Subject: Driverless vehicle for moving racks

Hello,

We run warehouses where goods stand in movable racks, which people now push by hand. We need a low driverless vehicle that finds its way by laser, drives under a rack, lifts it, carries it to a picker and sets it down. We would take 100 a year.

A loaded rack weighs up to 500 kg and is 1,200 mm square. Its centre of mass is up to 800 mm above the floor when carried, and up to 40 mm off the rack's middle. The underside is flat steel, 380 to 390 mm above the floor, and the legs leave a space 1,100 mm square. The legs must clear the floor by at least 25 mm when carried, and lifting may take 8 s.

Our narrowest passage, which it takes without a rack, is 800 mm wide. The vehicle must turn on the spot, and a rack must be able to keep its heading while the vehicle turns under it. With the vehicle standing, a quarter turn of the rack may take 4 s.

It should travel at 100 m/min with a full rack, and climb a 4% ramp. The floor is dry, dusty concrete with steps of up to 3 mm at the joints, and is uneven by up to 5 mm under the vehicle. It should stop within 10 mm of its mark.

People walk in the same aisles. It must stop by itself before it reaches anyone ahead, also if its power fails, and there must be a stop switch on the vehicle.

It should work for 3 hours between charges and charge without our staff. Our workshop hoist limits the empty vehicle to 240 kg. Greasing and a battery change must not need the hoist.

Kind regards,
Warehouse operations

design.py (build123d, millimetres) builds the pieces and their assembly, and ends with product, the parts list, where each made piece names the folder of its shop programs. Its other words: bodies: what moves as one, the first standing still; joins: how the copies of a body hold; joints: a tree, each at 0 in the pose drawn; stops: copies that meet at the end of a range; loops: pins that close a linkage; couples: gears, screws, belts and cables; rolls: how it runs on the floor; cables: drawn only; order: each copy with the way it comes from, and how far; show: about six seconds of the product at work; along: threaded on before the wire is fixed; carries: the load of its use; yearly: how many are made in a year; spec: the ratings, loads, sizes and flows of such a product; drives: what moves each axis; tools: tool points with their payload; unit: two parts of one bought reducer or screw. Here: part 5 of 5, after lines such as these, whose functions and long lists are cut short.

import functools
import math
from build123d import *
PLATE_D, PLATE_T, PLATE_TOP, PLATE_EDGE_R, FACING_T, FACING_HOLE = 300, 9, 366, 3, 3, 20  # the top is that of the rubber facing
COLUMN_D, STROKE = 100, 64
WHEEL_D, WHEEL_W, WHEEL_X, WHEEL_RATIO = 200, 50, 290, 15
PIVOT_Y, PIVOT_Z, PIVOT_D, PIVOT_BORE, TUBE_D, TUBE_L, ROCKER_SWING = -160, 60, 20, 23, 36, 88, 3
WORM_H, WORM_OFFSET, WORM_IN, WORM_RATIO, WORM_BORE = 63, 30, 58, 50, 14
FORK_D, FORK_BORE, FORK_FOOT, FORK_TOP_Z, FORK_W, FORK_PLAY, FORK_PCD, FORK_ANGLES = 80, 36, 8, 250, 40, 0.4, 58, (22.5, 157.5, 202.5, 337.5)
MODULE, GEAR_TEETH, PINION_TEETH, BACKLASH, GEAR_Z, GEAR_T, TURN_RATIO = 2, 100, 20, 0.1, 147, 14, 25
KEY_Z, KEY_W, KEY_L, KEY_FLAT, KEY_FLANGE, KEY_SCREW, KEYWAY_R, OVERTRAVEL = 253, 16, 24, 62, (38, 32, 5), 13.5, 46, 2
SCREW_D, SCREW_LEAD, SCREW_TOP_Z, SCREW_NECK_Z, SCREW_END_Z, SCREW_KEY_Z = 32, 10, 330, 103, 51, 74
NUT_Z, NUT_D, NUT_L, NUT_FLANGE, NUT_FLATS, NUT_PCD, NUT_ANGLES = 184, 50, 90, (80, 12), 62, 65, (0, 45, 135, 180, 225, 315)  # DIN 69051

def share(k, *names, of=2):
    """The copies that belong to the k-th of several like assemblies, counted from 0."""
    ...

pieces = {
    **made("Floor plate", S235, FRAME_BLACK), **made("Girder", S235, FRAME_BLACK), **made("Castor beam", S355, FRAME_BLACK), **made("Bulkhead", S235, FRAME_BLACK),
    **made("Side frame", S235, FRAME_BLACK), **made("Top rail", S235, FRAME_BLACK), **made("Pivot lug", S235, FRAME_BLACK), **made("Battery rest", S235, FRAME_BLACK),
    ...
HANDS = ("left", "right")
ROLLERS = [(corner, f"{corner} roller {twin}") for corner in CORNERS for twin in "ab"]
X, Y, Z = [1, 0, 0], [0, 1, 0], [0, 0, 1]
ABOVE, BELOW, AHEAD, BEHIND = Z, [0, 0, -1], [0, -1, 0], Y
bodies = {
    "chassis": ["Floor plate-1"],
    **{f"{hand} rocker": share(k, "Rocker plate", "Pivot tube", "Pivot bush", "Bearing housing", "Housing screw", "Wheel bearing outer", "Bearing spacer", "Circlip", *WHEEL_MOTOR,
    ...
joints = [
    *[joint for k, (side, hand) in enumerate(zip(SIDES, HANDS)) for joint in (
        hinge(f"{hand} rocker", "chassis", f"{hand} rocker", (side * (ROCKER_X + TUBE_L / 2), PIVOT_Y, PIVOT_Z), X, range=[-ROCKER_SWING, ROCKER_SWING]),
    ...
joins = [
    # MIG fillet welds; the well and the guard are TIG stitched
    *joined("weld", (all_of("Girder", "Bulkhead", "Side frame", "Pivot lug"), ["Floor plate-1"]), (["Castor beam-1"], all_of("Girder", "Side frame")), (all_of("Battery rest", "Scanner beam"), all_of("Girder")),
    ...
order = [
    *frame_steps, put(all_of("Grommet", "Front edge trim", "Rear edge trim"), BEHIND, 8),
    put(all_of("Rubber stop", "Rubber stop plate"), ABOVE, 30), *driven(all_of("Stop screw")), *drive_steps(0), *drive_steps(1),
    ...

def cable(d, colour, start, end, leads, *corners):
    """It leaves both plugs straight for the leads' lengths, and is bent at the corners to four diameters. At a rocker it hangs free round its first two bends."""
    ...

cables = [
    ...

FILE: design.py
    cable(4, "grey", "Sonar-5", "Sonar controller-1: p5", (6, 20), (-206, 394, 40), (-44, 391, 39), (-44, 393, 82), (-44, -118, 86), (-47, -150, 136), (62, -214, 164)),
    cable(4, "grey", "Sonar-6", "Sonar controller-1: p4", (80, 19), (70, 399, 39), (70, 399, 85), (49, 191, 78), (76, -175, 82), (60, -175, 157)),
    cable(4, "grey", "Sonar controller-1: bus", "Control board-1: sonar", (52, 20), (52, -183, 191), (51, -183, 266)),
    cable(4, "grey", "Battery-1: data", "Control board-1: battery", (21, 22), (58, 410, 89), (50, 161, 84), (78, 153, 85), (96, 153, 203), (92, -119, 205), (52, -128, 246), (54, -185, 265)),
    cable(4, "grey", "Speaker-1", "Control board-1: speaker", (69, 23), (-113, 425, 105), (-50, 433, 104), (-50, 219, 84), (-54, -171, 93), (-46, -175, 200), (-22, -195, 275)),
    cable(4, "grey", "Dock receiver-1: bus", "Control board-1: dock", (21, 19), (-59, 409, 129), (-58, 408, 95), (-58, 171, 80), (-89, 151, 97), (-92, 136, 196), (-92, -103, 208), (-47, -149, 233), (-29, -245, 275)),
    cable(4, "grey", "Inertial sensor-1: bus", "Control board-1: inertial", (19, 30)),
    cable(4, "grey", "Button-1", "Control board-1: button 1", (19, 19), (294, -111, 144), (304, -170, 142), (304, -170, 261), (60, -169, 261), (57, -245, 271)),
    cable(4, "grey", "Button-3", "Control board-1: button 3", (19, 19), (294, 162, 195), (304, 162, 279), (304, -191, 280), (72, -191, 273)),
    cable(4, "grey", "Left light tape-1", "Control board-1: left light", (134, 19), (159, -250, 281), (107, -250, 281), (107, -333, 281), (12, -333, 273)),
    cable(4, "grey", "Right light tape-1", "Control board-1: right light", (69, 80), (-173, -359, 338), (-173, -327, 339)),
    # nylon grease lines, to the taper bearings and the turret gear
    cable(4, "white", "Line fitting-1", "Base fitting-1", (67, 28), (-90, -160, 322), (-38, -153, 300), (-12, -150, 200)),
    cable(4, "white", "Line fitting-2", "Line fitting-3", (56, 63), (-79, -140, 315), (-70, -106, 289)),
]

product = {
    "name": "Lifting laser-navigation AGV, 500 kg",
    "yearly": 100,
    "pieces": pieces,
    "bodies": bodies,
    "joins": joins,
    "joints": joints,
    # The rubber stops meet at these angles and give further; the keys meet their grooves' ends 2 mm past each end of the stroke
    "stops": [{"joint": f"{hand} rocker", "at": way * ROCKER_SWING, "between": [f"Rocker plate-{k + 1}", f"Rubber stop-{2 * k + end}"]} for k, hand in enumerate(HANDS) for way, end in ((1, 1), (-1, 2))]
             + [{"joint": "lift", "at": at, "between": ["Column-1", "Guide key-1"]} for at in (-OVERTRAVEL, STROKE + OVERTRAVEL)],
    # The nut's flats run between the guide's horns
    "loops": [{"between": ["chassis", "nut"], "type": "slot", "at": [FORK_W / 2, NUT_FLATS / 2, NUT_Z - NUT_FLANGE[1] / 2], "axis": X, "along": Z}],
    "couples": [
        *[{"follows": f"{hand} rotor", "drive": f"{hand} wheel", "ratio": WHEEL_RATIO, "between": share(k, "Wheel motor rotor", "Wheel reducer output"), "unit": True} for k, hand in enumerate(HANDS)],
        {"follows": "lift screw", "drive": "lift", "ratio": -360 / SCREW_LEAD, "between": ["Ball screw-1", "Ball nut-1"], "unit": True},
        {"follows": "lift rotor", "drive": "lift screw", "ratio": WORM_RATIO, "between": ["Lift motor rotor-1", "Worm reducer output-1"], "unit": True},
        {"follows": "pinion", "drive": "plate turn", "ratio": -GEAR_TEETH / PINION_TEETH, "between": ["Pinion-1", "Turret gear-1"]},
        {"follows": "turn rotor", "drive": "pinion", "ratio": TURN_RATIO, "between": ["Turn motor rotor-1", "Turn reducer output-1"], "unit": True},
    ],
    "drives": [
        # The stop ramp of 1.2 m/s2 takes 34 N m at each wheel. If it fails, or the supply does, the brakes' 900 N stop the vehicle in 0.9 m, at 1.5 m/s2.
        *[{"joint": f"{hand} wheel", "by": share(k, "Wheel motor stator", "Wheel motor rotor"), "rated": 33, "peak": 90, "speed": 955, "brake": True} for k, hand in enumerate(HANDS)],
        # 0.64 N m x 50 x 0.5 on a lead of 10 at 0.9
        {"joint": "lift", "by": ["Lift motor stator-1", "Lift motor rotor-1"], "rated": 9000, "peak": 14000, "speed": 10, "brake": True},
        # 0.64 N m x 25 x 5 x 0.9
        {"joint": "plate turn", "by": ["Turn motor stator-1", "Turn motor rotor-1"], "rated": 70, "peak": 150, "speed": 60, "brake": True},
    ],
    "tools": [{"on": "Plate facing-1", "at": [0, 0, PLATE_TOP], "payload_kg": 500}],
    "carries": [{"on": ["Lift plate-1"], "newtons": 4900}],
    "rolls": {"along": AHEAD, "wheels": [[f"{hand} wheel", f"Tyre-{k + 1}"] for k, hand in enumerate(HANDS)] + [[roller, f"Castor wheel-{k + 1}"] for k, (_, roller) in enumerate(ROLLERS)]},
    "cables": cables,
    "order": order,
    "show": [{"light": True, "seconds": 0.3}, {"move": {"roll": 500}, "seconds": 1.3}, {"move": {"lift": STROKE}, "seconds": 1.3}, {"move": {"plate turn": 180}, "seconds": 1.3},
             {"move": {"roll": 0}, "seconds": 1.3}, {"move": {"lift": 0}, "seconds": 1.3}],
    "spec": {"size": [700, 940, 366], "grams": 200000, "volts": 48, "watts": 1900},
}
